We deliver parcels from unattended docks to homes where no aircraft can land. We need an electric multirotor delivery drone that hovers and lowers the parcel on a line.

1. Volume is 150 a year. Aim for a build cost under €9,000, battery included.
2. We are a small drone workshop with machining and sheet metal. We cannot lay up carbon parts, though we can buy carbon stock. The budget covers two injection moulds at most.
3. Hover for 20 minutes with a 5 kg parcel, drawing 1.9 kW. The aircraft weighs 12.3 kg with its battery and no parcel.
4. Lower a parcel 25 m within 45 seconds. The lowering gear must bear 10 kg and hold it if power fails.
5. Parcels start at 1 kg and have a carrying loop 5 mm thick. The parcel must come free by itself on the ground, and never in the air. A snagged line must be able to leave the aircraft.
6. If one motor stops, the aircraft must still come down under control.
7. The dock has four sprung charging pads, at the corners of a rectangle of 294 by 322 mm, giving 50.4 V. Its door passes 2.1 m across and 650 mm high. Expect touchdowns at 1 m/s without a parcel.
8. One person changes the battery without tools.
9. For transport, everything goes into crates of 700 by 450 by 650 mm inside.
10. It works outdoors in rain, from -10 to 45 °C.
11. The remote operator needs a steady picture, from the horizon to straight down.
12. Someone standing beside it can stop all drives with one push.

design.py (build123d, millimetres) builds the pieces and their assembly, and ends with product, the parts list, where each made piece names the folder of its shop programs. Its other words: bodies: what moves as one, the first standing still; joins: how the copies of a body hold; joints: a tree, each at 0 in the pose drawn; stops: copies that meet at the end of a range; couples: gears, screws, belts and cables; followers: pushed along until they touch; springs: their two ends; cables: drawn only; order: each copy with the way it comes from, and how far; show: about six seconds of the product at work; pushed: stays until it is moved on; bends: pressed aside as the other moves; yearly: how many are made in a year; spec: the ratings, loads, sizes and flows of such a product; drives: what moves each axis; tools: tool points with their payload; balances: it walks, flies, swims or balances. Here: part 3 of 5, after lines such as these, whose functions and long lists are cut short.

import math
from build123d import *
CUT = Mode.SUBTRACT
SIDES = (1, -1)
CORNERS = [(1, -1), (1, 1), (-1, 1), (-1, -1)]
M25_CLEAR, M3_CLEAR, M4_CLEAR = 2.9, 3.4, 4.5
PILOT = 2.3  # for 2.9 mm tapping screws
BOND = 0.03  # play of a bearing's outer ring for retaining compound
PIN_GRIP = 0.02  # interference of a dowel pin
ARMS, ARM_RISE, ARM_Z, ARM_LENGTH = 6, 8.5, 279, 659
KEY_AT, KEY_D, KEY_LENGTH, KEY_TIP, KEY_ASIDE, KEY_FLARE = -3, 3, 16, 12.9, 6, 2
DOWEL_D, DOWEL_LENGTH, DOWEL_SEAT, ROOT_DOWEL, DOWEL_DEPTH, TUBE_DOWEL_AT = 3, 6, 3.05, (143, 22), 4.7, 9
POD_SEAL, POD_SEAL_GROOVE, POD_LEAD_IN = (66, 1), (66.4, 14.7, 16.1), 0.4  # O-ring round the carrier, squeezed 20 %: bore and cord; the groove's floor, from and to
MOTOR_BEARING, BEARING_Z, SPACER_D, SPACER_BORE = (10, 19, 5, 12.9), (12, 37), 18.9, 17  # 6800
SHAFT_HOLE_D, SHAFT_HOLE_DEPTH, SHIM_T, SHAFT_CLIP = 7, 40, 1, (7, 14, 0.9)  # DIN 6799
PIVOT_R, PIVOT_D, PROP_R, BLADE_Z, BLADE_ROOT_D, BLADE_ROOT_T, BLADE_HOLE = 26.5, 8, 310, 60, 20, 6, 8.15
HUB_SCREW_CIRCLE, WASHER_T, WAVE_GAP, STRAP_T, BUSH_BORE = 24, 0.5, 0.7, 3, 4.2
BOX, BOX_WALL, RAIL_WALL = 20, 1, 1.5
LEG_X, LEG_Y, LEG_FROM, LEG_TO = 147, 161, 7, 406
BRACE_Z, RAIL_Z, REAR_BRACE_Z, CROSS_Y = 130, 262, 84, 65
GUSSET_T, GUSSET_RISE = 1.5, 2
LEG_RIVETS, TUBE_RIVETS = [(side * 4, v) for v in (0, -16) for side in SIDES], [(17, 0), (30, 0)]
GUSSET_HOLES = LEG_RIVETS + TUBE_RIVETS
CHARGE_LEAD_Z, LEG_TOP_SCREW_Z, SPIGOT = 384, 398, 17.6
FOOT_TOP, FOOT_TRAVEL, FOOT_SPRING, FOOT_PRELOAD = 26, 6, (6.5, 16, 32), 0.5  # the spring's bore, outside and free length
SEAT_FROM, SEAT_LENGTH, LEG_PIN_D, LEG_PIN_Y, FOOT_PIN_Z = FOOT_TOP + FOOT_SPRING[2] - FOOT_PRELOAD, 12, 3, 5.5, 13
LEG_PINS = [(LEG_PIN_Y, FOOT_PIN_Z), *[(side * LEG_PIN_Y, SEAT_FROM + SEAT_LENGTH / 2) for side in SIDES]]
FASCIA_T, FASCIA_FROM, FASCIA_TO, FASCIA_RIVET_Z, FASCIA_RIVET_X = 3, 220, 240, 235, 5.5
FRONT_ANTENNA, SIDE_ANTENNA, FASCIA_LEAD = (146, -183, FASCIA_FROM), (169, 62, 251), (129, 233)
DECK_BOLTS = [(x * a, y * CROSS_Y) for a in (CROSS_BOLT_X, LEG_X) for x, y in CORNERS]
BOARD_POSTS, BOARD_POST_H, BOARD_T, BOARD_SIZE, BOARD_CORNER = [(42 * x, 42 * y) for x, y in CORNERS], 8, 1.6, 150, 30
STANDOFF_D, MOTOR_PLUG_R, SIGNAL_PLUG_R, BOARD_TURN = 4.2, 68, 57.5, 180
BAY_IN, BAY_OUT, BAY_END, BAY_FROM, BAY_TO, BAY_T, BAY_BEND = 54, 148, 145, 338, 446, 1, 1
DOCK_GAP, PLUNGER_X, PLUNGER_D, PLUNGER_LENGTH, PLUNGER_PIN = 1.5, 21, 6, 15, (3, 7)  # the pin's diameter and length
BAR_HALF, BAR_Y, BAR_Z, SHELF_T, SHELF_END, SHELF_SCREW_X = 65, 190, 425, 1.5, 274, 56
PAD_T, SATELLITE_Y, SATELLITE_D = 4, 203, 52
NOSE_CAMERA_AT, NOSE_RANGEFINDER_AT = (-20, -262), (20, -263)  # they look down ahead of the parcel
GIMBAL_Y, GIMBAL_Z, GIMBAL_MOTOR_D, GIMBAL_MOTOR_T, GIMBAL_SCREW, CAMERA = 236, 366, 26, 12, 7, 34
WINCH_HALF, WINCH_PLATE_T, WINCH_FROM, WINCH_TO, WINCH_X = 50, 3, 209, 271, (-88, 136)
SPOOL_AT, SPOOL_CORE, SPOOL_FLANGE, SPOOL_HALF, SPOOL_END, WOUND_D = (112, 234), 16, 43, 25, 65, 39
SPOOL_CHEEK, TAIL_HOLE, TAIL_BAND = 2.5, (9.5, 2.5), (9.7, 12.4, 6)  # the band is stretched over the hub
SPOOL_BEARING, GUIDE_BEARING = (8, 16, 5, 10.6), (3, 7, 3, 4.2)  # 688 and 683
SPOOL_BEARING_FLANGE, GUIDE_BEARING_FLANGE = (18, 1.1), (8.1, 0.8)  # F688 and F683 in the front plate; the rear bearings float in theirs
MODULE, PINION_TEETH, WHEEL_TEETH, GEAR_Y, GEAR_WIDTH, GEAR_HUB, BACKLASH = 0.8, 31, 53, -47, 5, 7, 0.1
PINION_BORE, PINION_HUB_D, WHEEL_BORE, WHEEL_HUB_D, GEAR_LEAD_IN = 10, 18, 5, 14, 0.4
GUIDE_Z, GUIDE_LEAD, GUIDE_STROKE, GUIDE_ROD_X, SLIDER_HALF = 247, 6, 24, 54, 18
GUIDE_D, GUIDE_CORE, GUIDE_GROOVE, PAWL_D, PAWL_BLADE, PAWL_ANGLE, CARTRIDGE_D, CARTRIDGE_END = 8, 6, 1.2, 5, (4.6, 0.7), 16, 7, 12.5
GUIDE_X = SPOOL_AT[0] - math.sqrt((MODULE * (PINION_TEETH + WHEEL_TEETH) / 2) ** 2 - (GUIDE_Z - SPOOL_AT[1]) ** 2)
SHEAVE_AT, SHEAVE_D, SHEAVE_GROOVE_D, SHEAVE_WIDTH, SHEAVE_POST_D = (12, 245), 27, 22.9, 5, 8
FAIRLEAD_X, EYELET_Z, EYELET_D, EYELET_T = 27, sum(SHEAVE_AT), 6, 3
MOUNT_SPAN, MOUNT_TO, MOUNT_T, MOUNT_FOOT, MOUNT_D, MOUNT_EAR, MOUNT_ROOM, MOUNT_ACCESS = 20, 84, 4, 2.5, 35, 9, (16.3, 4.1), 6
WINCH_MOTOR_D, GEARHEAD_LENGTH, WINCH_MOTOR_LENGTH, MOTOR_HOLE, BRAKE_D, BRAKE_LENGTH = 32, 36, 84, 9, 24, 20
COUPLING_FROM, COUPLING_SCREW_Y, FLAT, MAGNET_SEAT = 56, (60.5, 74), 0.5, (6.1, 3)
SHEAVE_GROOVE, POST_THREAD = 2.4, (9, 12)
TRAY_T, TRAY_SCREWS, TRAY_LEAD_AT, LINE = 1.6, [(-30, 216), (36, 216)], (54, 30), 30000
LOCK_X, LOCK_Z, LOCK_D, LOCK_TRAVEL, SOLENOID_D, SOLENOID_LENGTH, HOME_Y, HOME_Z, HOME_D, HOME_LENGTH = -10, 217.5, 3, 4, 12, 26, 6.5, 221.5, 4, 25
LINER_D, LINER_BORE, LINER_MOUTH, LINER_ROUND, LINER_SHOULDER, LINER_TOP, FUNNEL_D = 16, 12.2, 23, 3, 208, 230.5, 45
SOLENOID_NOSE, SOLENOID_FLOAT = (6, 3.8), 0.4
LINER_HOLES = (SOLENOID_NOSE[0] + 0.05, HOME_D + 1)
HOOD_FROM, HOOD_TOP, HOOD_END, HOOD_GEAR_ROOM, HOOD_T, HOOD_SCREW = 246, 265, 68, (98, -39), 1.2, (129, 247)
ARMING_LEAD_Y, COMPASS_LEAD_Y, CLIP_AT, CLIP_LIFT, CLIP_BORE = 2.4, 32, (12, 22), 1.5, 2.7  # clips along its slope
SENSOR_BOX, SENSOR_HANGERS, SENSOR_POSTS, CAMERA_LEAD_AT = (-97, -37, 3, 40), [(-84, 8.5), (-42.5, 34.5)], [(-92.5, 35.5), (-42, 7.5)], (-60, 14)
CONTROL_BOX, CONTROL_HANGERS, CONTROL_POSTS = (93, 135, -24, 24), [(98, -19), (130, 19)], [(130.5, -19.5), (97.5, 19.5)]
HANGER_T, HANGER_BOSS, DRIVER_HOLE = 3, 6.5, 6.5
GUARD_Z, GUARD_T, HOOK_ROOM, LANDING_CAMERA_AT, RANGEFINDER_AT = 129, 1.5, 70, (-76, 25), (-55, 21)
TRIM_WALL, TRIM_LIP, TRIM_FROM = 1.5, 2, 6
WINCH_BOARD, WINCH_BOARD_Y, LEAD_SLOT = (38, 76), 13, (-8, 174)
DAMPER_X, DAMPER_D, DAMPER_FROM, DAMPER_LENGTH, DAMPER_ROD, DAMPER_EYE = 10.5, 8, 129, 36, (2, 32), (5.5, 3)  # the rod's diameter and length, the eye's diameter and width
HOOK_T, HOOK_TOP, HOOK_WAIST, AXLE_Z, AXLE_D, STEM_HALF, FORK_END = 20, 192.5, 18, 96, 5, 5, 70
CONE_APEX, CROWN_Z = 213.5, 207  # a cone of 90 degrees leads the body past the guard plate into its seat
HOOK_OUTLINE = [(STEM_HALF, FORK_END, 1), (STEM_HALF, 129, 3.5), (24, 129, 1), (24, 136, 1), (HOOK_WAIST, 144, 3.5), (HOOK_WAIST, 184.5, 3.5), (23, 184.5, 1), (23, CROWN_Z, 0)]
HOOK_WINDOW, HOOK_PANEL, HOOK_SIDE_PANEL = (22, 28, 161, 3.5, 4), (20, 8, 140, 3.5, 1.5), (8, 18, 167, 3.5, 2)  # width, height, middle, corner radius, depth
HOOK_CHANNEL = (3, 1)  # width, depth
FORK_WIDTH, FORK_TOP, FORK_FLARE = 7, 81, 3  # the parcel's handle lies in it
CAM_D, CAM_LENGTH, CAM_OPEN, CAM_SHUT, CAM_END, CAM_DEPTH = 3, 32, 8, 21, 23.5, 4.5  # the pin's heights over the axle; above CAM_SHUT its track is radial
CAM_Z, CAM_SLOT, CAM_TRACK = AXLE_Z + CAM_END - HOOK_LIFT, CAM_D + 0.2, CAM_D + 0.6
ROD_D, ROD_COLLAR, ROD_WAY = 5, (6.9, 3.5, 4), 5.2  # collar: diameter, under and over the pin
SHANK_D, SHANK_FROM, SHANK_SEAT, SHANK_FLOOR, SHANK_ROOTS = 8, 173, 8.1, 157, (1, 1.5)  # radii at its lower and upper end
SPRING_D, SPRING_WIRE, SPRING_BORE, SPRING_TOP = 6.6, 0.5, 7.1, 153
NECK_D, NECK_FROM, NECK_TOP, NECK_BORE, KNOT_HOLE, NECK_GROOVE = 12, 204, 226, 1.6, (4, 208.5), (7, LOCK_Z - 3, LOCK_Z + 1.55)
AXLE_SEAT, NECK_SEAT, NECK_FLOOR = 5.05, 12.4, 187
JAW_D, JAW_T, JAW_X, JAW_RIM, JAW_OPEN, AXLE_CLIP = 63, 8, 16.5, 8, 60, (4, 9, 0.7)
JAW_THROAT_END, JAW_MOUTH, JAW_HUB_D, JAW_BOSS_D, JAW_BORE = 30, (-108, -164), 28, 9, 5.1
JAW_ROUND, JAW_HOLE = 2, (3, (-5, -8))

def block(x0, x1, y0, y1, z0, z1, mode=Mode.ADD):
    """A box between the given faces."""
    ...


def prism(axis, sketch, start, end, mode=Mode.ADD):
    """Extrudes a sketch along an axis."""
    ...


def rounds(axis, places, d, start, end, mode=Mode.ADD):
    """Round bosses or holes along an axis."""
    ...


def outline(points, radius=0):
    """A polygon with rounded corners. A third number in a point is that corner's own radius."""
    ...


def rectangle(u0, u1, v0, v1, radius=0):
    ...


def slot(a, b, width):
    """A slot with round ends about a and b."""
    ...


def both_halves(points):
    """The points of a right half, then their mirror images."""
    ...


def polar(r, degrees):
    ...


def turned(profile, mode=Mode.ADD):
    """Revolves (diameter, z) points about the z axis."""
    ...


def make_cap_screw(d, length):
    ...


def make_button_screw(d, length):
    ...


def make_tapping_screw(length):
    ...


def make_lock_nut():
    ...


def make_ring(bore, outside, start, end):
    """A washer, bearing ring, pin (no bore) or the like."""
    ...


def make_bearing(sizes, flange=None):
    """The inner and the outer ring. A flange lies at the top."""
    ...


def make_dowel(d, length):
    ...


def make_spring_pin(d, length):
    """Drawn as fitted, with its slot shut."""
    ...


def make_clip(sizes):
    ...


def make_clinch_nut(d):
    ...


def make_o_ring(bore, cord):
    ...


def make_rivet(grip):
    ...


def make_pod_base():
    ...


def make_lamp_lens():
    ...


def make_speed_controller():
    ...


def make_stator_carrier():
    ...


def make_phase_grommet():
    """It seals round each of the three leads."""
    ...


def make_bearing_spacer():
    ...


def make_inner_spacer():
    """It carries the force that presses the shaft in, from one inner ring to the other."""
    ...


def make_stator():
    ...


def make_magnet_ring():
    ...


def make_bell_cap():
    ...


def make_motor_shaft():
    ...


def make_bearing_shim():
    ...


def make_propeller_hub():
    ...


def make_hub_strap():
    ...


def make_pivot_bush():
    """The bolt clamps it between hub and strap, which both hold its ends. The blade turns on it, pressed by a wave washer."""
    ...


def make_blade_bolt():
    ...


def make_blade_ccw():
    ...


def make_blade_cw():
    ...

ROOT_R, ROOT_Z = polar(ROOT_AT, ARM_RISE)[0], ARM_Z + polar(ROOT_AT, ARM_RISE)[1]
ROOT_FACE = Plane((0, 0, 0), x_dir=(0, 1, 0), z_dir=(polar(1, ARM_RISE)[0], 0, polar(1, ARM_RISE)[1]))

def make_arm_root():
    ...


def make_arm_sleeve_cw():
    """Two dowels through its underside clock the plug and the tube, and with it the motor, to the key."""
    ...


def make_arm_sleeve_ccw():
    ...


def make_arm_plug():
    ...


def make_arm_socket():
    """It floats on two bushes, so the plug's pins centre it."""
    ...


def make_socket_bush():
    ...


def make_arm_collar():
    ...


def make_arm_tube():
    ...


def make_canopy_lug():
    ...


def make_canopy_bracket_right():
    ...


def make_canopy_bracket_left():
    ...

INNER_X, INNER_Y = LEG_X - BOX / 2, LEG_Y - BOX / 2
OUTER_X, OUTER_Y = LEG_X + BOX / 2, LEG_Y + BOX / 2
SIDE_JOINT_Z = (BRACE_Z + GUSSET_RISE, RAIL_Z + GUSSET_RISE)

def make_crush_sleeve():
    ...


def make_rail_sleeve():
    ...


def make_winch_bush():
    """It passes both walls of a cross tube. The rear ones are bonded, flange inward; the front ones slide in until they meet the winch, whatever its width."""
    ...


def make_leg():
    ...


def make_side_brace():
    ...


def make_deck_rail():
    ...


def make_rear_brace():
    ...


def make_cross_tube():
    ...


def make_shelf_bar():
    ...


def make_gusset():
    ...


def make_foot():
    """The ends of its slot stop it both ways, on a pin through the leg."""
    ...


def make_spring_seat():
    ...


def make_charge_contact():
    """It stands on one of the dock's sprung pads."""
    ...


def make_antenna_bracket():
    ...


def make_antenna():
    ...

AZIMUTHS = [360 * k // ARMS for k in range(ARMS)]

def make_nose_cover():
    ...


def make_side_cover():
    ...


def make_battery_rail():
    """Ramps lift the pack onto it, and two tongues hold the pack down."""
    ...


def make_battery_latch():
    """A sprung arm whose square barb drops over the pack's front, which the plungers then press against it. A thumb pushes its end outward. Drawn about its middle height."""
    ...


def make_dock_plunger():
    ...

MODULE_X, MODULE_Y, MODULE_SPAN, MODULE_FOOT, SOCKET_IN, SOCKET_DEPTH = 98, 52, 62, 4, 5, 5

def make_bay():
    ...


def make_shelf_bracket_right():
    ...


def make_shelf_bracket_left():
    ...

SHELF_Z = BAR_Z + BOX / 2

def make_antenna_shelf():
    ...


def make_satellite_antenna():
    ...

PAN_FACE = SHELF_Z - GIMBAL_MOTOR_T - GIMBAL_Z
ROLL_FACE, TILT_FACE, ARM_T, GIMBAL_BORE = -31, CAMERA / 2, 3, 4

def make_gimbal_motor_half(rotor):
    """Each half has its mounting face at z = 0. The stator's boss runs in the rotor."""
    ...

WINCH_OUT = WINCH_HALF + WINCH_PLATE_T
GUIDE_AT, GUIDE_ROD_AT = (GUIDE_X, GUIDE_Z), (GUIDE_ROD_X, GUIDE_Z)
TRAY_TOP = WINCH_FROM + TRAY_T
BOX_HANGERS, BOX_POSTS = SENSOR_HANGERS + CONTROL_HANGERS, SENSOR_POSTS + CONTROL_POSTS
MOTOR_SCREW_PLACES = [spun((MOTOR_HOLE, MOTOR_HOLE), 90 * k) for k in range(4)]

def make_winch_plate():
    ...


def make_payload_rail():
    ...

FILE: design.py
def make_winch_tray():
    (x0, x1), half = WINCH_X, WINCH_HALF
    with BuildPart() as tray:
        block(x0, x1, -half, half, WINCH_FROM, TRAY_TOP)
        block(x0, x0 + 1.5, -half, half, WINCH_FROM, 230)
        block(x1 - 1.5, x1, -half, half, WINCH_FROM, HOOD_FROM)
        for side in SIDES:
            block(x1 - 1.5, x1, side * half, side * (half - 2), SPOOL_AT[1] - 4, SPOOL_AT[1] + 4, CUT)
        for x, z in TRAY_SCREWS:
            block(x - 1.5, x + 1.5, -half, half, WINCH_FROM, z + 5)
            for side in SIDES:
                rounds("Y", [(x, z)], 8, side * half, side * (half - 11))
                rounds("Y", [(x, z)], PILOT, side * half, side * (half - 10), CUT)
        for side in SIDES:
            block(TRAY_SCREWS[0][0], TRAY_SCREWS[1][0], side * 6, side * 8, WINCH_FROM, WINCH_FROM + 8)
        # A fixed eye leads the line square onto the sheave
        prism("X", outline(both_halves([(half, WINCH_FROM, 0), (half, WINCH_FROM + 4, 0), (24, 221, 0), (6, EYELET_Z + 6, 4)])), FAIRLEAD_X, FAIRLEAD_X + EYELET_T)
        for side in SIDES:
            prism("Y", outline([(FAIRLEAD_X, WINCH_FROM), (FAIRLEAD_X + 22, WINCH_FROM), (FAIRLEAD_X + EYELET_T, EYELET_Z - 6), (FAIRLEAD_X, EYELET_Z - 6)]), side * 6, side * 8)
        rounds("X", [(0, EYELET_Z)], EYELET_D + 0.2, FAIRLEAD_X, FAIRLEAD_X + EYELET_T, CUT)
        # The hook's seat: a funnel under the liner, with sleeves for the lock and the home sensor
        prism("Z", rectangle(-22, 22, -9, 9, 2), HOOK_TOP + 2, WINCH_FROM)
        for side in SIDES:
            block(side * 14, side * 19.5, -9, -5, HOOK_TOP + 9, WINCH_FROM - 2, CUT)
        turned([(0, HOOK_TOP), (FUNNEL_D, HOOK_TOP), (FUNNEL_D, HOOK_TOP + 2), (LINER_MOUTH + 4, HOOK_TOP + 11), (LINER_MOUTH + 4, TRAY_TOP), (LINER_D + 5, TRAY_TOP + 3), (LINER_D + 5, LINER_TOP - 2), (0, LINER_TOP - 2)])
        rounds("X", [(0, LOCK_Z)], SOLENOID_D + 4.5, LOCK_X - SOLENOID_LENGTH, 0)
        prism("Y", slot((0, WINCH_FROM + 4.5), (0, HOME_Z), HOME_D + 4), 0, HOME_Y + 14)
        cone = CONE_APEX + 0.4
        turned([(0, HOOK_TOP), (2 * (cone - HOOK_TOP), HOOK_TOP), (LINER_MOUTH + 0.3, cone - LINER_MOUTH / 2), (LINER_MOUTH + 0.3, LINER_SHOULDER), (LINER_D + 0.2, LINER_SHOULDER), (LINER_D + 0.2, LINER_TOP), (0, LINER_TOP)], CUT)
        rounds("X", [(0, LOCK_Z)], SOLENOID_D + 2 * SOLENOID_FLOAT, LOCK_X - SOLENOID_LENGTH, LOCK_X, CUT)
        rounds("X", [(0, LOCK_Z)], SOLENOID_NOSE[0] + 2 * SOLENOID_FLOAT, LOCK_X, 0, CUT)
        rounds("Y", [(0, HOME_Z)], HOME_D + 0.2, 0, HOME_Y + HOME_LENGTH, CUT)
        rounds("Z", BOX_HANGERS, HANGER_BOSS, WINCH_FROM, WINCH_FROM + HANGER_BOSS)
        rounds("Z", BOX_HANGERS, PILOT, WINCH_FROM, WINCH_FROM + HANGER_BOSS, CUT)
        rounds("Z", [CAMERA_LEAD_AT, TRAY_LEAD_AT], 9, WINCH_FROM, TRAY_TOP, CUT)
    return tray.part


HOOD_SLOPE = Plane((WINCH_X[1], 0, HOOD_FROM), x_dir=(-1, 0, 1), z_dir=(1, 0, 1))


def make_spool_cover():
    """It shuts the spool and the line off from the leads, which snap into clips on its outside. Two tongues behind the tray's wall keep it from tipping on its screws."""
    end, half, inset = WINCH_X[1], WINCH_HALF, HOOD_T * math.sqrt(2)
    knee, under = end - HOOD_TOP + HOOD_FROM, HOOD_TOP - HOOD_T
    with BuildPart() as cover:
        prism("Y", outline([(end, HOOD_FROM), (knee, HOOD_TOP), (HOOD_END, HOOD_TOP), (HOOD_END, under), (knee + HOOD_T - inset, under), (end - inset, HOOD_FROM)]), -half, half)
        block(HOOD_END, HOOD_GEAR_ROOM[0], -half, HOOD_GEAR_ROOM[1], under, HOOD_TOP, CUT)
        for side in SIDES:
            prism("Y", outline([(end - 1, HOOD_FROM), (knee, HOOD_TOP - 1), (knee - 8, HOOD_TOP - 1), (knee - 8, HOOD_TOP - 8), (HOOD_SCREW[0] - 3, HOOD_FROM)]), side * half, side * (half - HOOD_T))
            rounds("Y", [HOOD_SCREW], 7, side * half, side * (half - 9))
            block(HOOD_SCREW[0], end - 1.6, side * half, side * (half - 9), HOOD_FROM - 5, HOOD_FROM + 1)
            rounds("Y", [HOOD_SCREW], PILOT, side * half, side * (half - 9), CUT)
        clips = [*[(at, side * ARMING_LEAD_Y, CLIP_LIFT) for at in CLIP_AT for side in SIDES], (CLIP_AT[0], -COMPASS_LEAD_Y, CLIP_LIFT)]
        with Locations(*[HOOD_SLOPE * Pos(at) for at in clips]):
            Box(3, CLIP_BORE + 1.8, 2 * CLIP_LIFT + 1)
            Cylinder(CLIP_BORE / 2, 3, rotation=(0, 90, 0), mode=CUT)
            Box(3, CLIP_BORE - 0.8, 3, align=(Align.CENTER, Align.CENTER, Align.MIN), mode=CUT)
    return cover.part


def make_seat_liner():
    """It guides the hook's neck and locates the lock's solenoid. A swinging line runs on its polished bell mouth."""
    lip, roof, eye = CONE_APEX - LINER_MOUTH / 2 + 0.5, LINER_TOP - EYELET_T, EYELET_D + 0.05
    with BuildPart() as liner:
        profile = [(LINER_MOUTH - 1, lip, 0), (LINER_MOUTH, lip, 0), (LINER_MOUTH, LINER_SHOULDER, 0), (LINER_D, LINER_SHOULDER, 0), (LINER_D, LINER_TOP - 0.5, 0), (LINER_D - 1, LINER_TOP, 0),
                   (eye, LINER_TOP, 0), (eye, roof, 0), (LINER_BORE, roof, 0), (LINER_BORE, CONE_APEX - LINER_BORE / 2, LINER_ROUND)]
        revolve(Plane.XZ * outline([(d / 2, z, r) for d, z, r in profile]), Axis.Z)
        rounds("X", [(0, LOCK_Z)], LINER_HOLES[0], -LINER_D, 0, CUT)
        rounds("Y", [(0, HOME_Z)], LINER_HOLES[1], 0, LINER_D, CUT)
    return liner.part


def make_spool():
    """The tether's tail passes through the rear cheek and is wrapped under a rubber band. That gives the last turns their grip, yet lets a snagged line pull off."""
    journal, flange, hub = SPOOL_BEARING[0], SPOOL_HALF + SPOOL_CHEEK, GEAR_Y + GEAR_WIDTH + GEAR_HUB
    seat, (magnet, depth) = WINCH_HALF - SPOOL_BEARING_FLANGE[1], MAGNET_SEAT
    end = seat + SPOOL_BEARING[2]
    with BuildPart() as spool:
        turned([(0, depth - end), (magnet, depth - end), (magnet, -end), (journal - 0.6, -end), (journal, 0.3 - end), (journal, -seat), (PINION_BORE - 0.04, -seat), (PINION_BORE - 0.04, hub),
                (12, hub), (12, -flange), (SPOOL_FLANGE, -flange), (SPOOL_FLANGE, -SPOOL_HALF), (SPOOL_CORE, -SPOOL_HALF), (SPOOL_CORE, SPOOL_HALF), (SPOOL_FLANGE, SPOOL_HALF),
                (SPOOL_FLANGE, flange), (PINION_BORE, flange), (PINION_BORE, WINCH_HALF), (journal, WINCH_HALF), (journal, SPOOL_END - 0.5), (journal - 1, SPOOL_END), (0, SPOOL_END)])
        block(-journal, journal, journal / 2 - FLAT, journal, COUPLING_FROM + 1, SPOOL_END, CUT)
        rounds("Z", [(0, TAIL_HOLE[0])], TAIL_HOLE[1], SPOOL_HALF, flange, CUT)
    return spool.part


def gear_outline(teeth):
    """Involute teeth of 20 degrees; the first tooth is on +x."""
    pitch, pressure = MODULE * teeth / 2, math.radians(20)
    base, root, tip = pitch * math.cos(pressure), pitch - 1.25 * MODULE, pitch + MODULE

    def half_angle(r):
        roll = math.acos(min(base / r, 1))
        return math.degrees((math.pi * MODULE / 2 - BACKLASH) / (2 * pitch) + math.tan(pressure) - pressure - math.tan(roll) + roll)

    edges = []
    for k in range(teeth):
        rise, fall, after = ([polar(r, 360 * n / teeth + way * half_angle(r)) for r in (root, pitch, tip)] for n, way in ((k, -1), (k, 1), (k + 1, -1)))
        edges += [Edge.make_three_point_arc(*rise), Edge.make_line(rise[2], fall[2]), Edge.make_three_point_arc(*fall), Edge.make_line(fall[0], after[0])]
    return Face(Wire(edges))


def gear(teeth, bore, hub):
    with BuildPart() as wheel:
        extrude(gear_outline(teeth), GEAR_WIDTH, dir=(0, 0, 1))
        rounds("Z", [(0, 0)], hub, GEAR_WIDTH, GEAR_WIDTH + GEAR_HUB)
        rounds("Z", [(0, 0)], bore, 0, GEAR_WIDTH + GEAR_HUB, CUT)
        chamfer(wheel.edges().group_by(Axis.Z)[-1].sort_by(SortBy.RADIUS)[0], GEAR_LEAD_IN)
        rounds("X", [(0, GEAR_WIDTH + GEAR_HUB / 2)], 3, 0, hub, CUT)
    return wheel.part


def make_pinion():
    return gear(PINION_TEETH, PINION_BORE, PINION_HUB_D)


def make_guide_gear():
    return gear(WHEEL_TEETH, WHEEL_BORE, WHEEL_HUB_D)


def groove_turn(lefthand, floor):
    """One turn of the reversing screw's groove, from +y at z = 0."""
    section = Plane.XZ * rectangle(floor, GUIDE_D / 2 + 0.5, -GUIDE_GROOVE / 2, GUIDE_GROOVE / 2)
    return Rot(0, 0, 90) * sweep(section, Edge.make_helix(GUIDE_LEAD, GUIDE_LEAD, GUIDE_D / 2, lefthand=lefthand), is_frenet=True, mode=Mode.PRIVATE)


def make_reversing_screw():  # the curves that join its two grooves at each end are drawn as round pockets
    end, journal, seat, hub = GUIDE_STROKE + 8, GUIDE_BEARING[0] + 0.005, WHEEL_BORE - 0.04, GEAR_Y + GEAR_WIDTH + GEAR_HUB
    front = GUIDE_BEARING_FLANGE[1] - WINCH_HALF
    tip = front - GUIDE_BEARING[2]
    with BuildPart() as screw:
        rounds("Z", [(0, 0)], GUIDE_D, -end, end)
        rounds("Y", [(0, s * GUIDE_STROKE) for s in SIDES], PAWL_D + 0.4, 1, GUIDE_D, CUT)
        for lefthand, floor in ((False, GUIDE_CORE / 2 - 0.2), (True, GUIDE_CORE / 2 - 0.4)):
            with Locations(*[(0, 0, z) for z in range(-GUIDE_STROKE, GUIDE_STROKE, GUIDE_LEAD)]):
                add(groove_turn(lefthand, floor), mode=CUT)
        turned([(0, tip), (journal - 0.6, tip), (journal, tip + 0.3), (journal, front), (4.1, front), (4.1, GEAR_Y - 1), (seat, GEAR_Y - 0.5), (seat, hub), (GUIDE_CORE, hub),
                (GUIDE_CORE, end), (4.1, end), (4.1, WINCH_HALF), (journal, WINCH_HALF), (journal, WINCH_OUT - 0.3), (journal - 0.6, WINCH_OUT), (0, WINCH_OUT)])
    return screw.part


def make_follower_pawl():
    """Its blade saddles the screw's core, and swivels in the cartridge at each end of the stroke. Drawn about the screw's axis."""
    (length, thickness), shoulder = PAWL_BLADE, -GUIDE_D / 2 - 0.2
    with BuildPart() as pawl:
        prism("Z", Rot(0, 0, -PAWL_ANGLE) * rectangle(-length / 2, length / 2, -thickness / 2, thickness / 2), shoulder, -2.3)
        rounds("Y", [(0, 0)], GUIDE_CORE + 0.2, -PAWL_D, PAWL_D, CUT)
        rounds("Z", [(0, 0)], PAWL_D, 1.5 - CARTRIDGE_END, shoulder)
    return pawl.part


def make_pawl_cartridge():
    with BuildPart() as cartridge:
        rounds("Z", [(0, 0)], CARTRIDGE_D, -CARTRIDGE_END, -GUIDE_D / 2 - 0.3)
        rounds("Z", [(0, 0)], PAWL_D + 0.05, 1.5 - CARTRIDGE_END, 0, CUT)
    return cartridge.part

def make_line_slider():
    eye = (GUIDE_X - 2 - EYELET_T, GUIDE_X - 2)
    with BuildPart() as slider:
        prism("Y", slot(GUIDE_ROD_AT, GUIDE_AT, 12), -7, 7)
        rounds("Y", [GUIDE_ROD_AT], 9, -SLIDER_HALF, SLIDER_HALF)
        rounds("Z", [(GUIDE_X, 0)], CARTRIDGE_D + 4, GUIDE_Z - CARTRIDGE_END, GUIDE_Z)
        prism("X", slot((0, GUIDE_Z + 4), (0, EYELET_Z), 11), *eye)
        rounds("Y", [GUIDE_AT], GUIDE_D + 0.4, -7, 7, CUT)
        rounds("Y", [GUIDE_ROD_AT], 4.3, -SLIDER_HALF, SLIDER_HALF, CUT)
        rounds("Z", [(GUIDE_X, 0)], CARTRIDGE_D + 0.2, GUIDE_Z - CARTRIDGE_END, GUIDE_Z, CUT)
        rounds("X", [(0, EYELET_Z)], EYELET_D + 0.2, *eye, CUT)
    return slider.part


def make_eyelet():
    with BuildPart() as eyelet:
        turned([(4.6, 0), (EYELET_D, 0), (EYELET_D, EYELET_T), (4.6, EYELET_T), (3, EYELET_T - 1), (3, 1)])
    return eyelet.part


def make_sheave_post():
    half, stem = SHEAVE_WIDTH / 2, SHEAVE_POST_D - 0.15
    with BuildPart() as post:
        turned([(0, -WINCH_HALF), (SHEAVE_POST_D + 2, -WINCH_HALF), (SHEAVE_POST_D + 2, -half), (SHEAVE_POST_D, -half), (SHEAVE_POST_D, half),
                (stem, half + 1), (stem, WINCH_HALF - 0.4), (stem - 0.8, WINCH_HALF), (0, WINCH_HALF)])
        for side in SIDES:
            rounds("Z", [(0, 0)], 4, side * WINCH_HALF, side * (WINCH_HALF - POST_THREAD[0]), CUT)
            rounds("Z", [(0, 0)], 3.3, side * WINCH_HALF, side * (WINCH_HALF - POST_THREAD[1]), CUT)
    return post.part


def make_sheave_spacer():
    with BuildPart() as spacer:
        turned([(SHEAVE_POST_D, SHEAVE_WIDTH / 2), (SHEAVE_POST_D + 2, SHEAVE_WIDTH / 2), (SHEAVE_POST_D + 2, WINCH_HALF - 0.3), (SHEAVE_POST_D, WINCH_HALF - 0.3)])
    return spacer.part


def make_sheave():
    half, groove, bore = SHEAVE_WIDTH / 2, SHEAVE_GROOVE / 2, SPOOL_BEARING[1] + BOND
    with BuildPart() as sheave:
        turned([(bore, -half), (SHEAVE_D, -half), (SHEAVE_D, -groove), (SHEAVE_GROOVE_D, -groove), (SHEAVE_GROOVE_D, groove), (SHEAVE_D, groove), (SHEAVE_D, half), (bore + 0.8, half), (bore, half - 0.4)])
    return sheave.part


def mount_plan():
    with BuildSketch() as plan:
        Circle(MOUNT_D / 2)
        add(slot((-MOUNT_SPAN, 0), (MOUNT_SPAN, 0), MOUNT_EAR))
        fillet([v for v in plan.vertices() if abs(math.hypot(v.X, v.Y) - MOUNT_D / 2) < 0.01 and abs(v.Y) > 1], MOUNT_ROOM[1])
    return plan.sketch


def mount_room():
    """The window for the coupling."""
    half, radius = MOUNT_ROOM
    return rectangle(-half, half, WINCH_OUT + MOUNT_FOOT, MOUNT_TO - MOUNT_T, radius)


def make_motor_mount():
    """One reamed bore takes the spool's rear bearing and the motor's boss, so the two shafts are in line. Drawn along the spool's axis."""
    with BuildPart() as mount:
        prism("Z", mount_plan(), WINCH_OUT, MOUNT_TO)
        prism("Y", mount_room(), -MOUNT_D, MOUNT_D, CUT)
        rounds("Z", [(0, 0)], SPOOL_BEARING[1] + BOND, WINCH_OUT, MOUNT_TO, CUT)
        rounds("Z", [*MOTOR_SCREW_PLACES, *[(s * MOUNT_SPAN, 0) for s in SIDES]], M3_CLEAR, WINCH_OUT, MOUNT_TO, CUT)
        rounds("Z", MOTOR_SCREW_PLACES, MOUNT_ACCESS, WINCH_OUT, WINCH_OUT + MOUNT_FOOT, CUT)
    return mount.part


def make_winch_motor():
    with BuildPart() as motor:
        turned([(6.1, -2), (16, -2), (16, 0), (WINCH_MOTOR_D, 0), (WINCH_MOTOR_D, GEARHEAD_LENGTH), (WINCH_MOTOR_D - 2, GEARHEAD_LENGTH), (WINCH_MOTOR_D - 2, WINCH_MOTOR_LENGTH), (0, WINCH_MOTOR_LENGTH), (0, 10), (6.1, 10)])
        rounds("Z", MOTOR_SCREW_PLACES, 3, 0, 7, CUT)
    return motor.part


def make_winch_brake():
    """Springs hold it on; it lets go only while the winch board and the motor's driver both ask for it."""
    with BuildPart() as brake:
        rounds("Z", [(0, 0)], BRAKE_D, WINCH_MOTOR_LENGTH, WINCH_MOTOR_LENGTH + BRAKE_LENGTH)
        chamfer(brake.edges().group_by(Axis.Z)[-1], 1)
    return brake.part


def make_coupling():
    with BuildPart() as coupling:
        turned([(8, 0), (19, 0), (19, 8), (17, 8), (17, 14), (19, 14), (19, 22), (6, 22), (6, 13), (3, 13), (3, 9.5), (8, 9.5)])
        rounds("Y", [(0, y - COUPLING_FROM) for y in COUPLING_SCREW_Y], 4, 0, 10, CUT)
    return coupling.part


def make_winch_motor_shaft():
    with BuildPart() as shaft:
        rounds("Z", [(0, 0)], 6, -14, 10)
        block(-3, 3, 3 - FLAT, 3, -14, -4, CUT)
    return shaft.part


def make_spool_encoder():
    with BuildPart() as encoder:
        prism("Z", slot((-MOUNT_SPAN, 0), (MOUNT_SPAN, 0), MOUNT_EAR), 0, 7)
        rounds("Z", [(0, 0)], 21, 0, 7)
        rounds("Z", [(0, 0)], SPOOL_BEARING[1] + 0.1, 0, 2.5, CUT)
        rounds("Z", [(s * MOUNT_SPAN, 0) for s in SIDES], M3_CLEAR, 0, 7, CUT)
    return encoder.part


def make_lock_solenoid():
    with BuildPart() as solenoid:
        nose, length = SOLENOID_NOSE
        turned([(LOCK_D + 0.1, -length), (nose - 0.6, -length), (nose, 0.3 - length), (nose, 0), (SOLENOID_D, 0), (SOLENOID_D, SOLENOID_LENGTH),
                (0, SOLENOID_LENGTH), (0, 14 + LOCK_TRAVEL), (LOCK_D + 0.1, 14 + LOCK_TRAVEL)])
    return solenoid.part


def open_box(sizes, hangers, posts):
    """A box under the winch's tray. Its screws are driven through the holes that drain its floor; the posts take the guard plate."""
    x0, x1, y0, y1 = sizes
    prism("Z", rectangle(x0, x1, y0, y1, 1.5), GUARD_Z, WINCH_FROM)
    block(x0 + 1.3, x1 - 1.3, y0 + 1.3, y1 - 1.3, GUARD_Z + 1.5, WINCH_FROM, CUT)
    for places, d, start, end in ((hangers, M3_CLEAR, WINCH_FROM - HANGER_T, WINCH_FROM), (posts, PILOT, GUARD_Z, GUARD_Z + 11)):
        for x, y in places:
            across_x, across_y = (1 if x - x0 < x1 - x else -1), (1 if y - y0 < y1 - y else -1)
            block(x + 3.5 * across_x, x0 + 1 if across_x > 0 else x1 - 1, y + 3.5 * across_y, y0 + 1 if across_y > 0 else y1 - 1, start, end)
        rounds("Z", places, d, start, end, CUT)
    rounds("Z", hangers, DRIVER_HOLE, GUARD_Z, GUARD_Z + 1.5, CUT)


def make_sensor_box():
    x0, x1, y0, y1 = SENSOR_BOX
    with BuildPart() as box:
        open_box(SENSOR_BOX, SENSOR_HANGERS, SENSOR_POSTS)
        block(x0 + 1, WINCH_X[0] + 1, y0 + 1, y1 - 1, WINCH_FROM - 1.3, WINCH_FROM)
        block(x0 - 9, x0 + 1, y0 + 3, y1 - 8, GUARD_Z, 193)
        block(x0 - 7.7, x0 + 1.3, y0 + 4.3, y1 - 9.3, GUARD_Z + 1.5, 191.7, CUT)
        # A raised panel with a drip ledge, and two vents
        block(x0 + 9, x1 - 3, y0 - 2.5, y0, GUARD_Z + 4, 194)
        block(x0 + 10.3, x1 - 4.3, y0 - 1.2, y0 + 1.3, GUARD_Z + 12, 192.7, CUT)
        block(x0 + 12, x1 - 11, y0 - 5, y0, 197, 200)
        for z0, z1 in ((158, 180), (192, 204)):
            block(x1 - 2, x1, 22, 33, z0, z1, CUT)
        rounds("Z", [LANDING_CAMERA_AT], 15, GUARD_Z, GUARD_Z + 1.5, CUT)
        prism("Z", slot((RANGEFINDER_AT[0], RANGEFINDER_AT[1] - 5), (RANGEFINDER_AT[0], RANGEFINDER_AT[1] + 5), 10), GUARD_Z, GUARD_Z + 1.5, CUT)
    return box.part


def make_control_box():
    x0, x1, _, _ = CONTROL_BOX
    with BuildPart() as box:
        open_box(CONTROL_BOX, CONTROL_HANGERS, CONTROL_POSTS)
        for wall, way in ((x0, 1), (x1, -1)):
            block(wall + way, wall + way * 3.5, WINCH_BOARD_Y - BOARD_T - 1.7, WINCH_BOARD_Y + 1.7, GUARD_Z + 1.5, WINCH_FROM)
            block(wall + way * 1.8, wall + way * 3.5, WINCH_BOARD_Y - BOARD_T - 0.2, WINCH_BOARD_Y + 0.2, WINCH_FROM - WINCH_BOARD[1] - 0.5, WINCH_FROM, CUT)
        prism("X", slot(LEAD_SLOT, (LEAD_SLOT[0], WINCH_FROM + 5), 8), x0, x0 + 1.3, CUT)
    return box.part


def make_winch_board():
    with BuildPart() as board:
        prism("Z", rectangle(-WINCH_BOARD[0] / 2, WINCH_BOARD[0] / 2, -WINCH_BOARD[1] / 2, WINCH_BOARD[1] / 2), 0, BOARD_T)
    return board.part


def make_guard_plate():
    """It ties the two boxes, and passes behind the hook, which may come up turned any way."""
    (left, _, front, back), (x0, x1, y0, y1) = SENSOR_BOX, CONTROL_BOX
    with BuildPart() as plate:
        prism("Z", outline([(left - 9, front), (72, front), (x0, y0), (x1, y0), (x1, y1), (30, WINCH_HALF), (-30, WINCH_HALF), (-50, back), (left - 9, back)], 3), 0, GUARD_T)
        rounds("Z", [(0, 0)], HOOK_ROOM, 0, GUARD_T, CUT)
        prism("Z", slot((56, 24), (112, 0), 14), 0, GUARD_T, CUT)
        prism("Z", rectangle(LANDING_CAMERA_AT[0] - 10, RANGEFINDER_AT[0] + 6, 14.5, 35, 4), 0, GUARD_T, CUT)
        prism("Z", slot((RANGEFINDER_AT[0], RANGEFINDER_AT[1] - 5), (RANGEFINDER_AT[0], RANGEFINDER_AT[1] + 5), 11), 0, GUARD_T, CUT)
        rounds("Z", BOX_POSTS, M3_CLEAR, 0, GUARD_T, CUT)
        rounds("Z", BOX_HANGERS, DRIVER_HOLE - 0.5, 0, GUARD_T, CUT)
    return plate.part


def make_edge_trim():
    """A swinging line rubs on this instead of the guard plate's edge."""
    edge = HOOK_ROOM / 2
    with BuildPart() as trim:
        with BuildSketch(Plane.XZ.rotated((0, 0, TRIM_FROM))):
            add(outline([(edge - TRIM_WALL, -1.2, 1.9), (edge + TRIM_LIP, -1.2, 0.8), (edge + TRIM_LIP, GUARD_T + 1.2, 0.8), (edge - TRIM_WALL, GUARD_T + 1.2, 1.9)]))
            add(rectangle(edge, edge + TRIM_LIP, 0, GUARD_T), mode=CUT)
        revolve(axis=Axis.Z, revolution_arc=180 - 2 * TRIM_FROM)
    return trim.part


def make_landing_camera():
    with BuildPart() as camera:
        prism("Z", rectangle(-11, 11, -11, 11, 2), 0, 22)
        rounds("Z", [(0, 0)], 13, -1.5, 0)
    return camera.part


# Hook

def hook_recess(sizes):
    width, height, z, r, _ = sizes
    return rectangle(-width / 2, width / 2, z - height / 2, z + height / 2, r)


def hook_fork():
    """The slot for the handle, with a flared mouth."""
    half = FORK_WIDTH / 2
    with BuildSketch() as fork:
        add(slot((0, FORK_END), (0, FORK_TOP - half), FORK_WIDTH))
        add(outline(both_halves([(half + 2 * FORK_FLARE, FORK_END - FORK_FLARE), (half, FORK_END + FORK_FLARE)])))
    return fork.sketch


def make_hook_body():
    with BuildPart() as body:
        prism("Y", outline(both_halves(HOOK_OUTLINE)), -HOOK_T / 2, HOOK_T / 2)
        turned([(2 * (CONE_APEX - CROWN_Z), CROWN_Z), (60, CROWN_Z), (60, CONE_APEX - 30)], CUT)
        for side in SIDES:
            for sizes in (HOOK_WINDOW, HOOK_PANEL):
                prism("Y", hook_recess(sizes), side * HOOK_T / 2, side * (HOOK_T / 2 - sizes[-1]), CUT)
            block(-HOOK_CHANNEL[0] / 2, HOOK_CHANNEL[0] / 2, side * HOOK_T / 2, side * (HOOK_T / 2 - HOOK_CHANNEL[1]), HOOK_WINDOW[2], CROWN_Z, CUT)
            prism("X", hook_recess(HOOK_SIDE_PANEL), side * HOOK_WAIST, side * (HOOK_WAIST - HOOK_SIDE_PANEL[-1]), CUT)
        for sketch in (hook_fork(), slot((0, AXLE_Z + CAM_OPEN), (0, AXLE_Z + CAM_END), CAM_SLOT)):
            prism("X", sketch, -STEM_HALF, STEM_HALF, CUT)
        rounds("X", [(0, AXLE_Z)], AXLE_SEAT, -STEM_HALF, STEM_HALF, CUT)
        for d, start, end in ((SPRING_BORE, FORK_END, SPRING_TOP), (ROD_WAY, SPRING_TOP, SHANK_FLOOR), (SHANK_SEAT, SHANK_FLOOR, NECK_FLOOR), (NECK_SEAT, NECK_FLOOR, CROWN_Z)):
            rounds("Z", [(0, 0)], d, start, end, CUT)
        rounds("Z", [(DAMPER_X, 0)], DAMPER_D + 0.1, DAMPER_FROM - 2, DAMPER_FROM + DAMPER_LENGTH, CUT)
    return body.part


ROD_FROM, SPRING_FROM = CAM_Z - ROD_COLLAR[1], CAM_Z + ROD_COLLAR[2]


def make_draw_rod():
    """Neck, shank and rod are one piece of steel. The shank runs in the body and carries a swinging parcel's moment into the seat: 85 MPa at its root with 10 kg at 15 degrees.
    The tether comes down the neck, and its knot lies in the cross hole."""
    (waist, low, high), (knot, knot_z) = NECK_GROOVE, KNOT_HOLE
    with BuildPart() as rod:
        profile = [(0, ROD_FROM, 0), (ROD_D - 0.8, ROD_FROM, 0), (ROD_D, ROD_FROM + 0.4, 0), (ROD_D, SHANK_FROM, SHANK_ROOTS[0]), (SHANK_D - 0.6, SHANK_FROM, 0), (SHANK_D, SHANK_FROM + 0.3, 0),
                   (SHANK_D, NECK_FROM, SHANK_ROOTS[1]), (NECK_D - 0.6, NECK_FROM, 0), (NECK_D, NECK_FROM + 0.3, 0), (NECK_D, low - (NECK_D - waist) / 2, 0), (waist, low, 0), (waist, high, 0),
                   (NECK_D, high, 0), (NECK_D, NECK_TOP - 2.5, 0), (NECK_D - 5, NECK_TOP, 0), (NECK_BORE + 2, NECK_TOP, 0), (0, NECK_TOP - NECK_BORE / 2 - 1, 0)]
        revolve(Plane.XZ * outline([(d / 2, z, r) for d, z, r in profile]), Axis.Z)
        rounds("Z", [(0, 0)], NECK_BORE, knot_z, NECK_TOP, CUT)
        rounds("X", [(0, knot_z)], knot, -NECK_D, NECK_D, CUT)
        rounds("X", [(0, CAM_Z)], CAM_D - PIN_GRIP, -ROD_D, ROD_D, CUT)
    return rod.part


def make_spring_collar():
    with BuildPart() as collar:
        rounds("Z", [(0, 0)], ROD_COLLAR[0], ROD_FROM, SPRING_FROM)
        rounds("Z", [(0, 0)], ROD_D + 0.1, ROD_FROM, SPRING_FROM, CUT)
        rounds("X", [(0, CAM_Z)], CAM_D + 0.1, -ROD_D, ROD_D, CUT)
    return collar.part


def make_hook_damper():
    way = DAMPER_ROD[0] + 0.1
    with BuildPart() as damper:
        turned([(way, 0), (DAMPER_D, 0), (DAMPER_D, DAMPER_LENGTH - 0.5), (DAMPER_D - 1, DAMPER_LENGTH), (0, DAMPER_LENGTH), (0, DAMPER_LENGTH - 10), (way, DAMPER_LENGTH - 10)])
    return damper.part


def make_damper_rod():
    """Its eye hangs on the cam pin."""
    (d, length), (eye, width) = DAMPER_ROD, DAMPER_EYE
    with BuildPart() as rod:
        rounds("Z", [(0, 0)], d, 0, length)
        rounds("X", [(0, 0)], eye, -width / 2, width / 2)
        rounds("X", [(0, 0)], CAM_D + 0.05, -width, width, CUT)
    return rod.part


def jaw_outline():
    """A disc with a throat round its hub, which leaves the claw."""
    rim, claw, hub, (tip, heel) = JAW_D / 2, JAW_D / 2 - JAW_RIM, JAW_HUB_D / 2, JAW_MOUTH
    with BuildSketch() as shape:
        with BuildLine():
            CenterArc((0, 0), rim, tip, 360 + heel - tip)
            Line(polar(rim, heel), polar(hub, heel))
            CenterArc((0, 0), hub, heel, JAW_THROAT_END - heel)
            CenterArc(polar((claw + hub) / 2, JAW_THROAT_END), (claw - hub) / 2, JAW_THROAT_END, 180)
            CenterArc((0, 0), claw, tip, JAW_THROAT_END - tip)
            Line(polar(claw, tip), polar(rim, tip))
        make_face()
        for corner, radius in ((polar(hub, heel), 3.5), (polar(claw, tip), 1)):
            fillet(shape.vertices().sort_by_distance((*corner, 0))[0], radius)
    return shape.sketch


CAM_PATH = [polar(CAM_SHUT * (CAM_OPEN / CAM_SHUT) ** s, 90 - s * JAW_OPEN) for s in (1, 0.5, 0)]
CAM_TRACK_END = (0, CAM_END + 0.3)


def jaw_track():
    with BuildSketch() as track:
        SlotArc(Edge.make_three_point_arc(*CAM_PATH[::-1]), CAM_TRACK)
        add(slot(CAM_PATH[-1], CAM_TRACK_END, CAM_TRACK))
    return track.sketch


JAW_BOSS_END = STEM_HALF + 0.3 - JAW_X


def make_hook_jaw():
    """Drawn shut, in its own plane with y up. The handle lies on the claw straight under the axle. The cam pin runs in a track in the inner face, and turns the jaw anticlockwise as it sinks.
    A brake stop with 10 kg puts 92 N on the claw: 70 MPa, and 0.13 mm of sag."""
    with BuildPart() as jaw:
        rounds("Z", [(0, 0)], JAW_D, -JAW_T / 2, JAW_T / 2)
        fillet(jaw.edges().filter_by(GeomType.CIRCLE), JAW_ROUND)
        prism("Z", jaw_outline(), -JAW_T, JAW_T, Mode.INTERSECT)
        prism("Z", jaw_track(), -JAW_T / 2, CAM_DEPTH - JAW_T / 2, CUT)
        rounds("Z", [(0, 0)], JAW_BOSS_D, JAW_BOSS_END, 0)
        rounds("Z", [(0, 0)], JAW_BORE, JAW_BOSS_END, JAW_T, CUT)
        rounds("Z", [JAW_HOLE[1]], JAW_HOLE[0], -JAW_T, JAW_T, CUT)
    return jaw.part


def make_jaw_spring():
    return make_ring(SPRING_D - 2 * SPRING_WIRE, SPRING_D, 0, SPRING_TOP - SPRING_FROM)


JAW_CLIP_X = JAW_X + JAW_T / 2 + 0.2


def make_jaw_axle():
    groove, outer = AXLE_CLIP[0], JAW_CLIP_X + AXLE_CLIP[2] + 0.05
    half = [(AXLE_D, JAW_CLIP_X), (groove, JAW_CLIP_X), (groove, outer), (AXLE_D, outer), (AXLE_D, outer + 1.2), (AXLE_D - 0.6, outer + 1.5), (0, outer + 1.5)]
    with BuildPart() as axle:
        turned([*half, *[(d, -z) for d, z in reversed(half)]])
    return axle.part


# Where the copies stand

X, Y, Z = Vector(1, 0, 0), Vector(0, 1, 0), Vector(0, 0, 1)


def facing(point, way, x_dir=None):
    """A place whose z axis points that way."""
    return Location(Plane(point, x_dir=x_dir, z_dir=way))


def flat_on(centre, along, up):
    """A gusset's place, from the middle of its thickness."""
    normal = along.cross(up)
    return facing(Vector(centre) - normal * GUSSET_T / 2, normal, along)


def point(place, *at):
    return (place * Pos(*at)).position


ARM_PLACES = [Rot(0, 0, a) * Pos(0, 0, ARM_Z) * Rot(0, -ARM_RISE, 0) for a in AZIMUTHS]
PODS = [arm * Pos(ARM_LENGTH, 0, 0) for arm in ARM_PLACES]
ROOTS = [Rot(0, 0, a) * Pos(ROOT_R, 0, ROOT_Z) for a in AZIMUTHS]
SOCKETS = [root * Location(ROOT_FACE) for root in ROOTS]
BLADES = [Pos(0, s * PIVOT_R, BLADE_Z) * Rot(0, 0, s * 90) for s in SIDES]
ENDS = [Rot(0, 0, 0), Rot(0, 0, 180)]
UNDER = Rot(180, 0, 0)
# Each corner joint: the middle of the leg, the way along the tube, the way up, and the way out
CORNER_JOINTS = [*[(Vector(x * LEG_X, y * LEG_Y, z), -Y * y, Z, X * x) for z in SIDE_JOINT_Z for x, y in CORNERS], *[(Vector(x * LEG_X, LEG_Y, REAR_BRACE_Z), -X * x, -Z, Y) for x in SIDES]]
# The gussets' rivets, each with its joint and side: those in 1 mm walls, and those in the deck rails
THIN_RIVETS, RAIL_RIVETS = ([((k, s), facing(at + out * s * (BOX / 2 + GUSSET_T) + along * u + up * v, out * s)) for k, (at, along, up, out) in enumerate(CORNER_JOINTS) for s in SIDES
                             for u, v in GUSSET_HOLES if (at.Z > RAIL_Z and (u, v) in TUBE_RIVETS) == in_rail] for in_rail in (False, True))
ANTENNAS = [*[Pos(x * SIDE_ANTENNA[0], y * SIDE_ANTENNA[1], SIDE_ANTENNA[2]) for x, y in CORNERS], *[Pos(x * FRONT_ANTENNA[0], *FRONT_ANTENNA[1:]) for x in SIDES]]
GIMBAL = Pos(0, GIMBAL_Y, GIMBAL_Z)
# Each gimbal motor: the middle of the stator's face, the way to its rotor, and the line of its screws
GIMBAL_MOTORS = [(Z * (PAN_FACE + GIMBAL_MOTOR_T), -Z, X), (Y * (ROLL_FACE - GIMBAL_MOTOR_T), Y, X), (X * (TILT_FACE + GIMBAL_MOTOR_T), -X, Y)]
GIMBAL_STATORS = [GIMBAL * facing(at, way, line) for at, way, line in GIMBAL_MOTORS]
GIMBAL_ROTORS = [GIMBAL * facing(at + way * GIMBAL_MOTOR_T, -way, line) for at, way, line in GIMBAL_MOTORS]
MODULE_PLACES = [Pos(x * MODULE_X, y * MODULE_Y, BAY_FROM + BAY_T) * Rot(0, 0, 90 - 90 * y) for x, y in ((-1, -1), (-1, 1), (1, -1))]
CONTROLLER_PLACE, COMPASS_PLACE = Pos(0, 0, BAY_TO + PAD_T), Pos(LEG_X, 30, BRACE_Z + BOX / 2)
RANGEFINDER_PLACES = [Pos(*RANGEFINDER_AT, GUARD_Z + 1.5), Pos(*NOSE_RANGEFINDER_AT, SHELF_Z + SHELF_T) * Rot(0, 0, 90)]
CAMERA_PLACES = [Pos(*LANDING_CAMERA_AT, GUARD_Z + 1.5), Pos(*NOSE_CAMERA_AT, SHELF_Z + SHELF_T)]
LOCK_PLACE = facing((LOCK_X, 0, LOCK_Z), -X)
WINCH_BOARD_PLACE = facing(((CONTROL_BOX[0] + CONTROL_BOX[1]) / 2, WINCH_BOARD_Y, WINCH_FROM - 0.5 - WINCH_BOARD[1] / 2), -Y, X)
GEAR_TURN = math.degrees(math.atan2(GUIDE_X - SPOOL_AT[0], GUIDE_Z - SPOOL_AT[1])) - 90


def on_y(at, y, turn=0):
    """A place on one of the winch's axes, with z along +y."""
    return facing((at[0], y, at[1]), Y, X) * Rot(0, 0, turn)


PINION_PLACE, GUIDE_GEAR_PLACE = on_y(SPOOL_AT, GEAR_Y, GEAR_TURN), on_y(GUIDE_AT, GEAR_Y, GEAR_TURN + 180 + 180 / WHEEL_TEETH)
SET_SCREW_Z = GEAR_WIDTH + GEAR_HUB / 2
SPOOL_FRONT, GUIDE_FRONT = (flange[1] - sizes[2] - WINCH_HALF for sizes, flange in ((SPOOL_BEARING, SPOOL_BEARING_FLANGE), (GUIDE_BEARING, GUIDE_BEARING_FLANGE)))

if __name__ == "__main__":
    leg, foot, contact, gusset, gusset_rivet = make_leg(), make_foot(), make_charge_contact(), make_gusset(), make_rivet(GUSSET_T + BOX_WALL)
    side_brace, deck_rail, cross_tube, shelf_bar = make_side_brace(), make_deck_rail(), make_cross_tube(), make_shelf_bar()
    antenna, antenna_bracket, nose_cover, side_cover = make_antenna(), make_antenna_bracket(), make_nose_cover(), make_side_cover()
    arm_root, sleeve_cw, sleeve_ccw, collar, tube = make_arm_root(), make_arm_sleeve_cw(), make_arm_sleeve_ccw(), make_arm_collar(), make_arm_tube()
    arm_plug, arm_socket, dowel, pivot_bush, inner_spacer = make_arm_plug(), make_arm_socket(), make_dowel(DOWEL_D, DOWEL_LENGTH), make_pivot_bush(), make_inner_spacer()
    pod_base, lens, esc, carrier, spacer = make_pod_base(), make_lamp_lens(), make_speed_controller(), make_stator_carrier(), make_bearing_spacer()
    stator, magnet_ring, bell_cap, shaft, shim = make_stator(), make_magnet_ring(), make_bell_cap(), make_motor_shaft(), make_bearing_shim()
    hub, strap, blade_bolt, blade_cw, blade_ccw = make_propeller_hub(), make_hub_strap(), make_blade_bolt(), make_blade_cw(), make_blade_ccw()
    motor_inner, motor_outer = make_bearing(MOTOR_BEARING)
    spool_inner, spool_outer = make_bearing(SPOOL_BEARING)
    guide_inner, guide_outer = make_bearing(GUIDE_BEARING)
    spool_flanged, guide_flanged = make_bearing(SPOOL_BEARING, SPOOL_BEARING_FLANGE)[1], make_bearing(GUIDE_BEARING, GUIDE_BEARING_FLANGE)[1]
    bay, battery_rail, latch, shelf, satellite = make_bay(), make_battery_rail(), make_battery_latch(), make_antenna_shelf(), make_satellite_antenna()
    shelf_right, shelf_left, canopy_right, canopy_left, lug = make_shelf_bracket_right(), make_shelf_bracket_left(), make_canopy_bracket_right(), make_canopy_bracket_left(), make_canopy_lug()
    gimbal_stator, gimbal_rotor = make_gimbal_motor_half(False), make_gimbal_motor_half(True)
    winch_plate, winch_bush, payload_rail, eyelet, jaw = make_winch_plate(), make_winch_bush(), make_payload_rail(), make_eyelet(), make_hook_jaw()
    shaft_clip, axle_clip, nut, clinch_nut = make_clip(SHAFT_CLIP), make_clip(AXLE_CLIP), make_lock_nut(), make_clinch_nut(3)
    rivet, rail_rivet, leg_rivet = make_rivet(2 * BAY_T), make_rivet(2.5 + RAIL_WALL), make_rivet(FASCIA_T + BOX_WALL)
    washer, wave_washer = make_ring(PIVOT_D + 0.1, BLADE_ROOT_D - 1, 0, WASHER_T), make_ring(8.4, 16, 0, 0.5)
    key_pin, standoff, set_screw = make_dowel(KEY_D, KEY_LENGTH), make_ring(3, STANDOFF_D, 0, BOARD_POST_H), make_ring(0, 3, -4, 0)
    m3x6, m3x8, m3x10, m3x12, m3x16, m3x25, m4x8, m4x10, m4x30 = (make_button_screw(*size) for size in ((3, 6), (3, 8), (3, 10), (3, 12), (3, 16), (3, 25), (4, 8), (4, 10), (4, 30)))
    cap_m2x6, cap_m25x25, cap_m3x12, cap_m3x25, cap_m3x30, cap_m3x40 = (make_cap_screw(*size) for size in ((2, 6), (2.5, 25), (3, 12), (3, 25), (3, 30), (3, 40)))
    crush_sleeve, rail_sleeve, phase_grommet, pod_seal, socket_bush = make_crush_sleeve(), make_rail_sleeve(), make_phase_grommet(), make_o_ring(*POD_SEAL), make_socket_bush()
    foot_spring, spring_seat, leg_pin = make_ring(*FOOT_SPRING[:2], 0, FOOT_SPRING[2]), make_spring_seat(), make_spring_pin(LEG_PIN_D, BOX)

    rail_gusset_rivet, plunger, plunger_pin = make_rivet(GUSSET_T + RAIL_WALL), make_dock_plunger(), make_dowel(*PLUNGER_PIN)
    short_tapper, tapper = make_tapping_screw(6.5), make_tapping_screw(9.5)

    assembly = Compound(children=[
        *[Pos(x * LEG_X, y * LEG_Y, 0) * leg for x, y in CORNERS],  # Leg
        *[Pos(x * LEG_X, y * LEG_Y, 0) * foot for x, y in CORNERS],  # Foot
        *[Pos(x * LEG_X, y * LEG_Y, 0) * contact for x, y in CORNERS],  # Charge contact
        *[Pos(x * LEG_X, y * LEG_Y, FOOT_TOP) * foot_spring for x, y in CORNERS],  # Foot spring
        *[Pos(x * LEG_X, y * LEG_Y, 0) * spring_seat for x, y in CORNERS],  # Spring seat
        *[facing((x * INNER_X, y * LEG_Y + aside, z), X * x) * leg_pin for x, y in CORNERS for aside, z in LEG_PINS],  # Leg pin
        *[facing((x * OUTER_X, y * LEG_Y, LEG_TOP_SCREW_Z), X * x) * tapper for x, y in CORNERS],  # Leg screw
        *[Pos(x * LEG_X, 0, BRACE_Z) * side_brace for x in SIDES],  # Side brace
        *[Pos(x * LEG_X, 0, RAIL_Z) * deck_rail for x in SIDES],  # Deck rail
        Pos(0, LEG_Y, REAR_BRACE_Z) * make_rear_brace(),  # Rear brace-1
        *[end * Pos(0, CROSS_Y, RAIL_Z) * cross_tube for end in ENDS],  # Cross tube
        *[facing((x, y, RAIL_Z + BOX / 2), -Z) * crush_sleeve for x, y in DECK_BOLTS[:4]],  # Crush sleeve
        *[facing((x, y, RAIL_Z + BOX / 2), -Z) * rail_sleeve for x, y in DECK_BOLTS[4:]],  # Rail sleeve
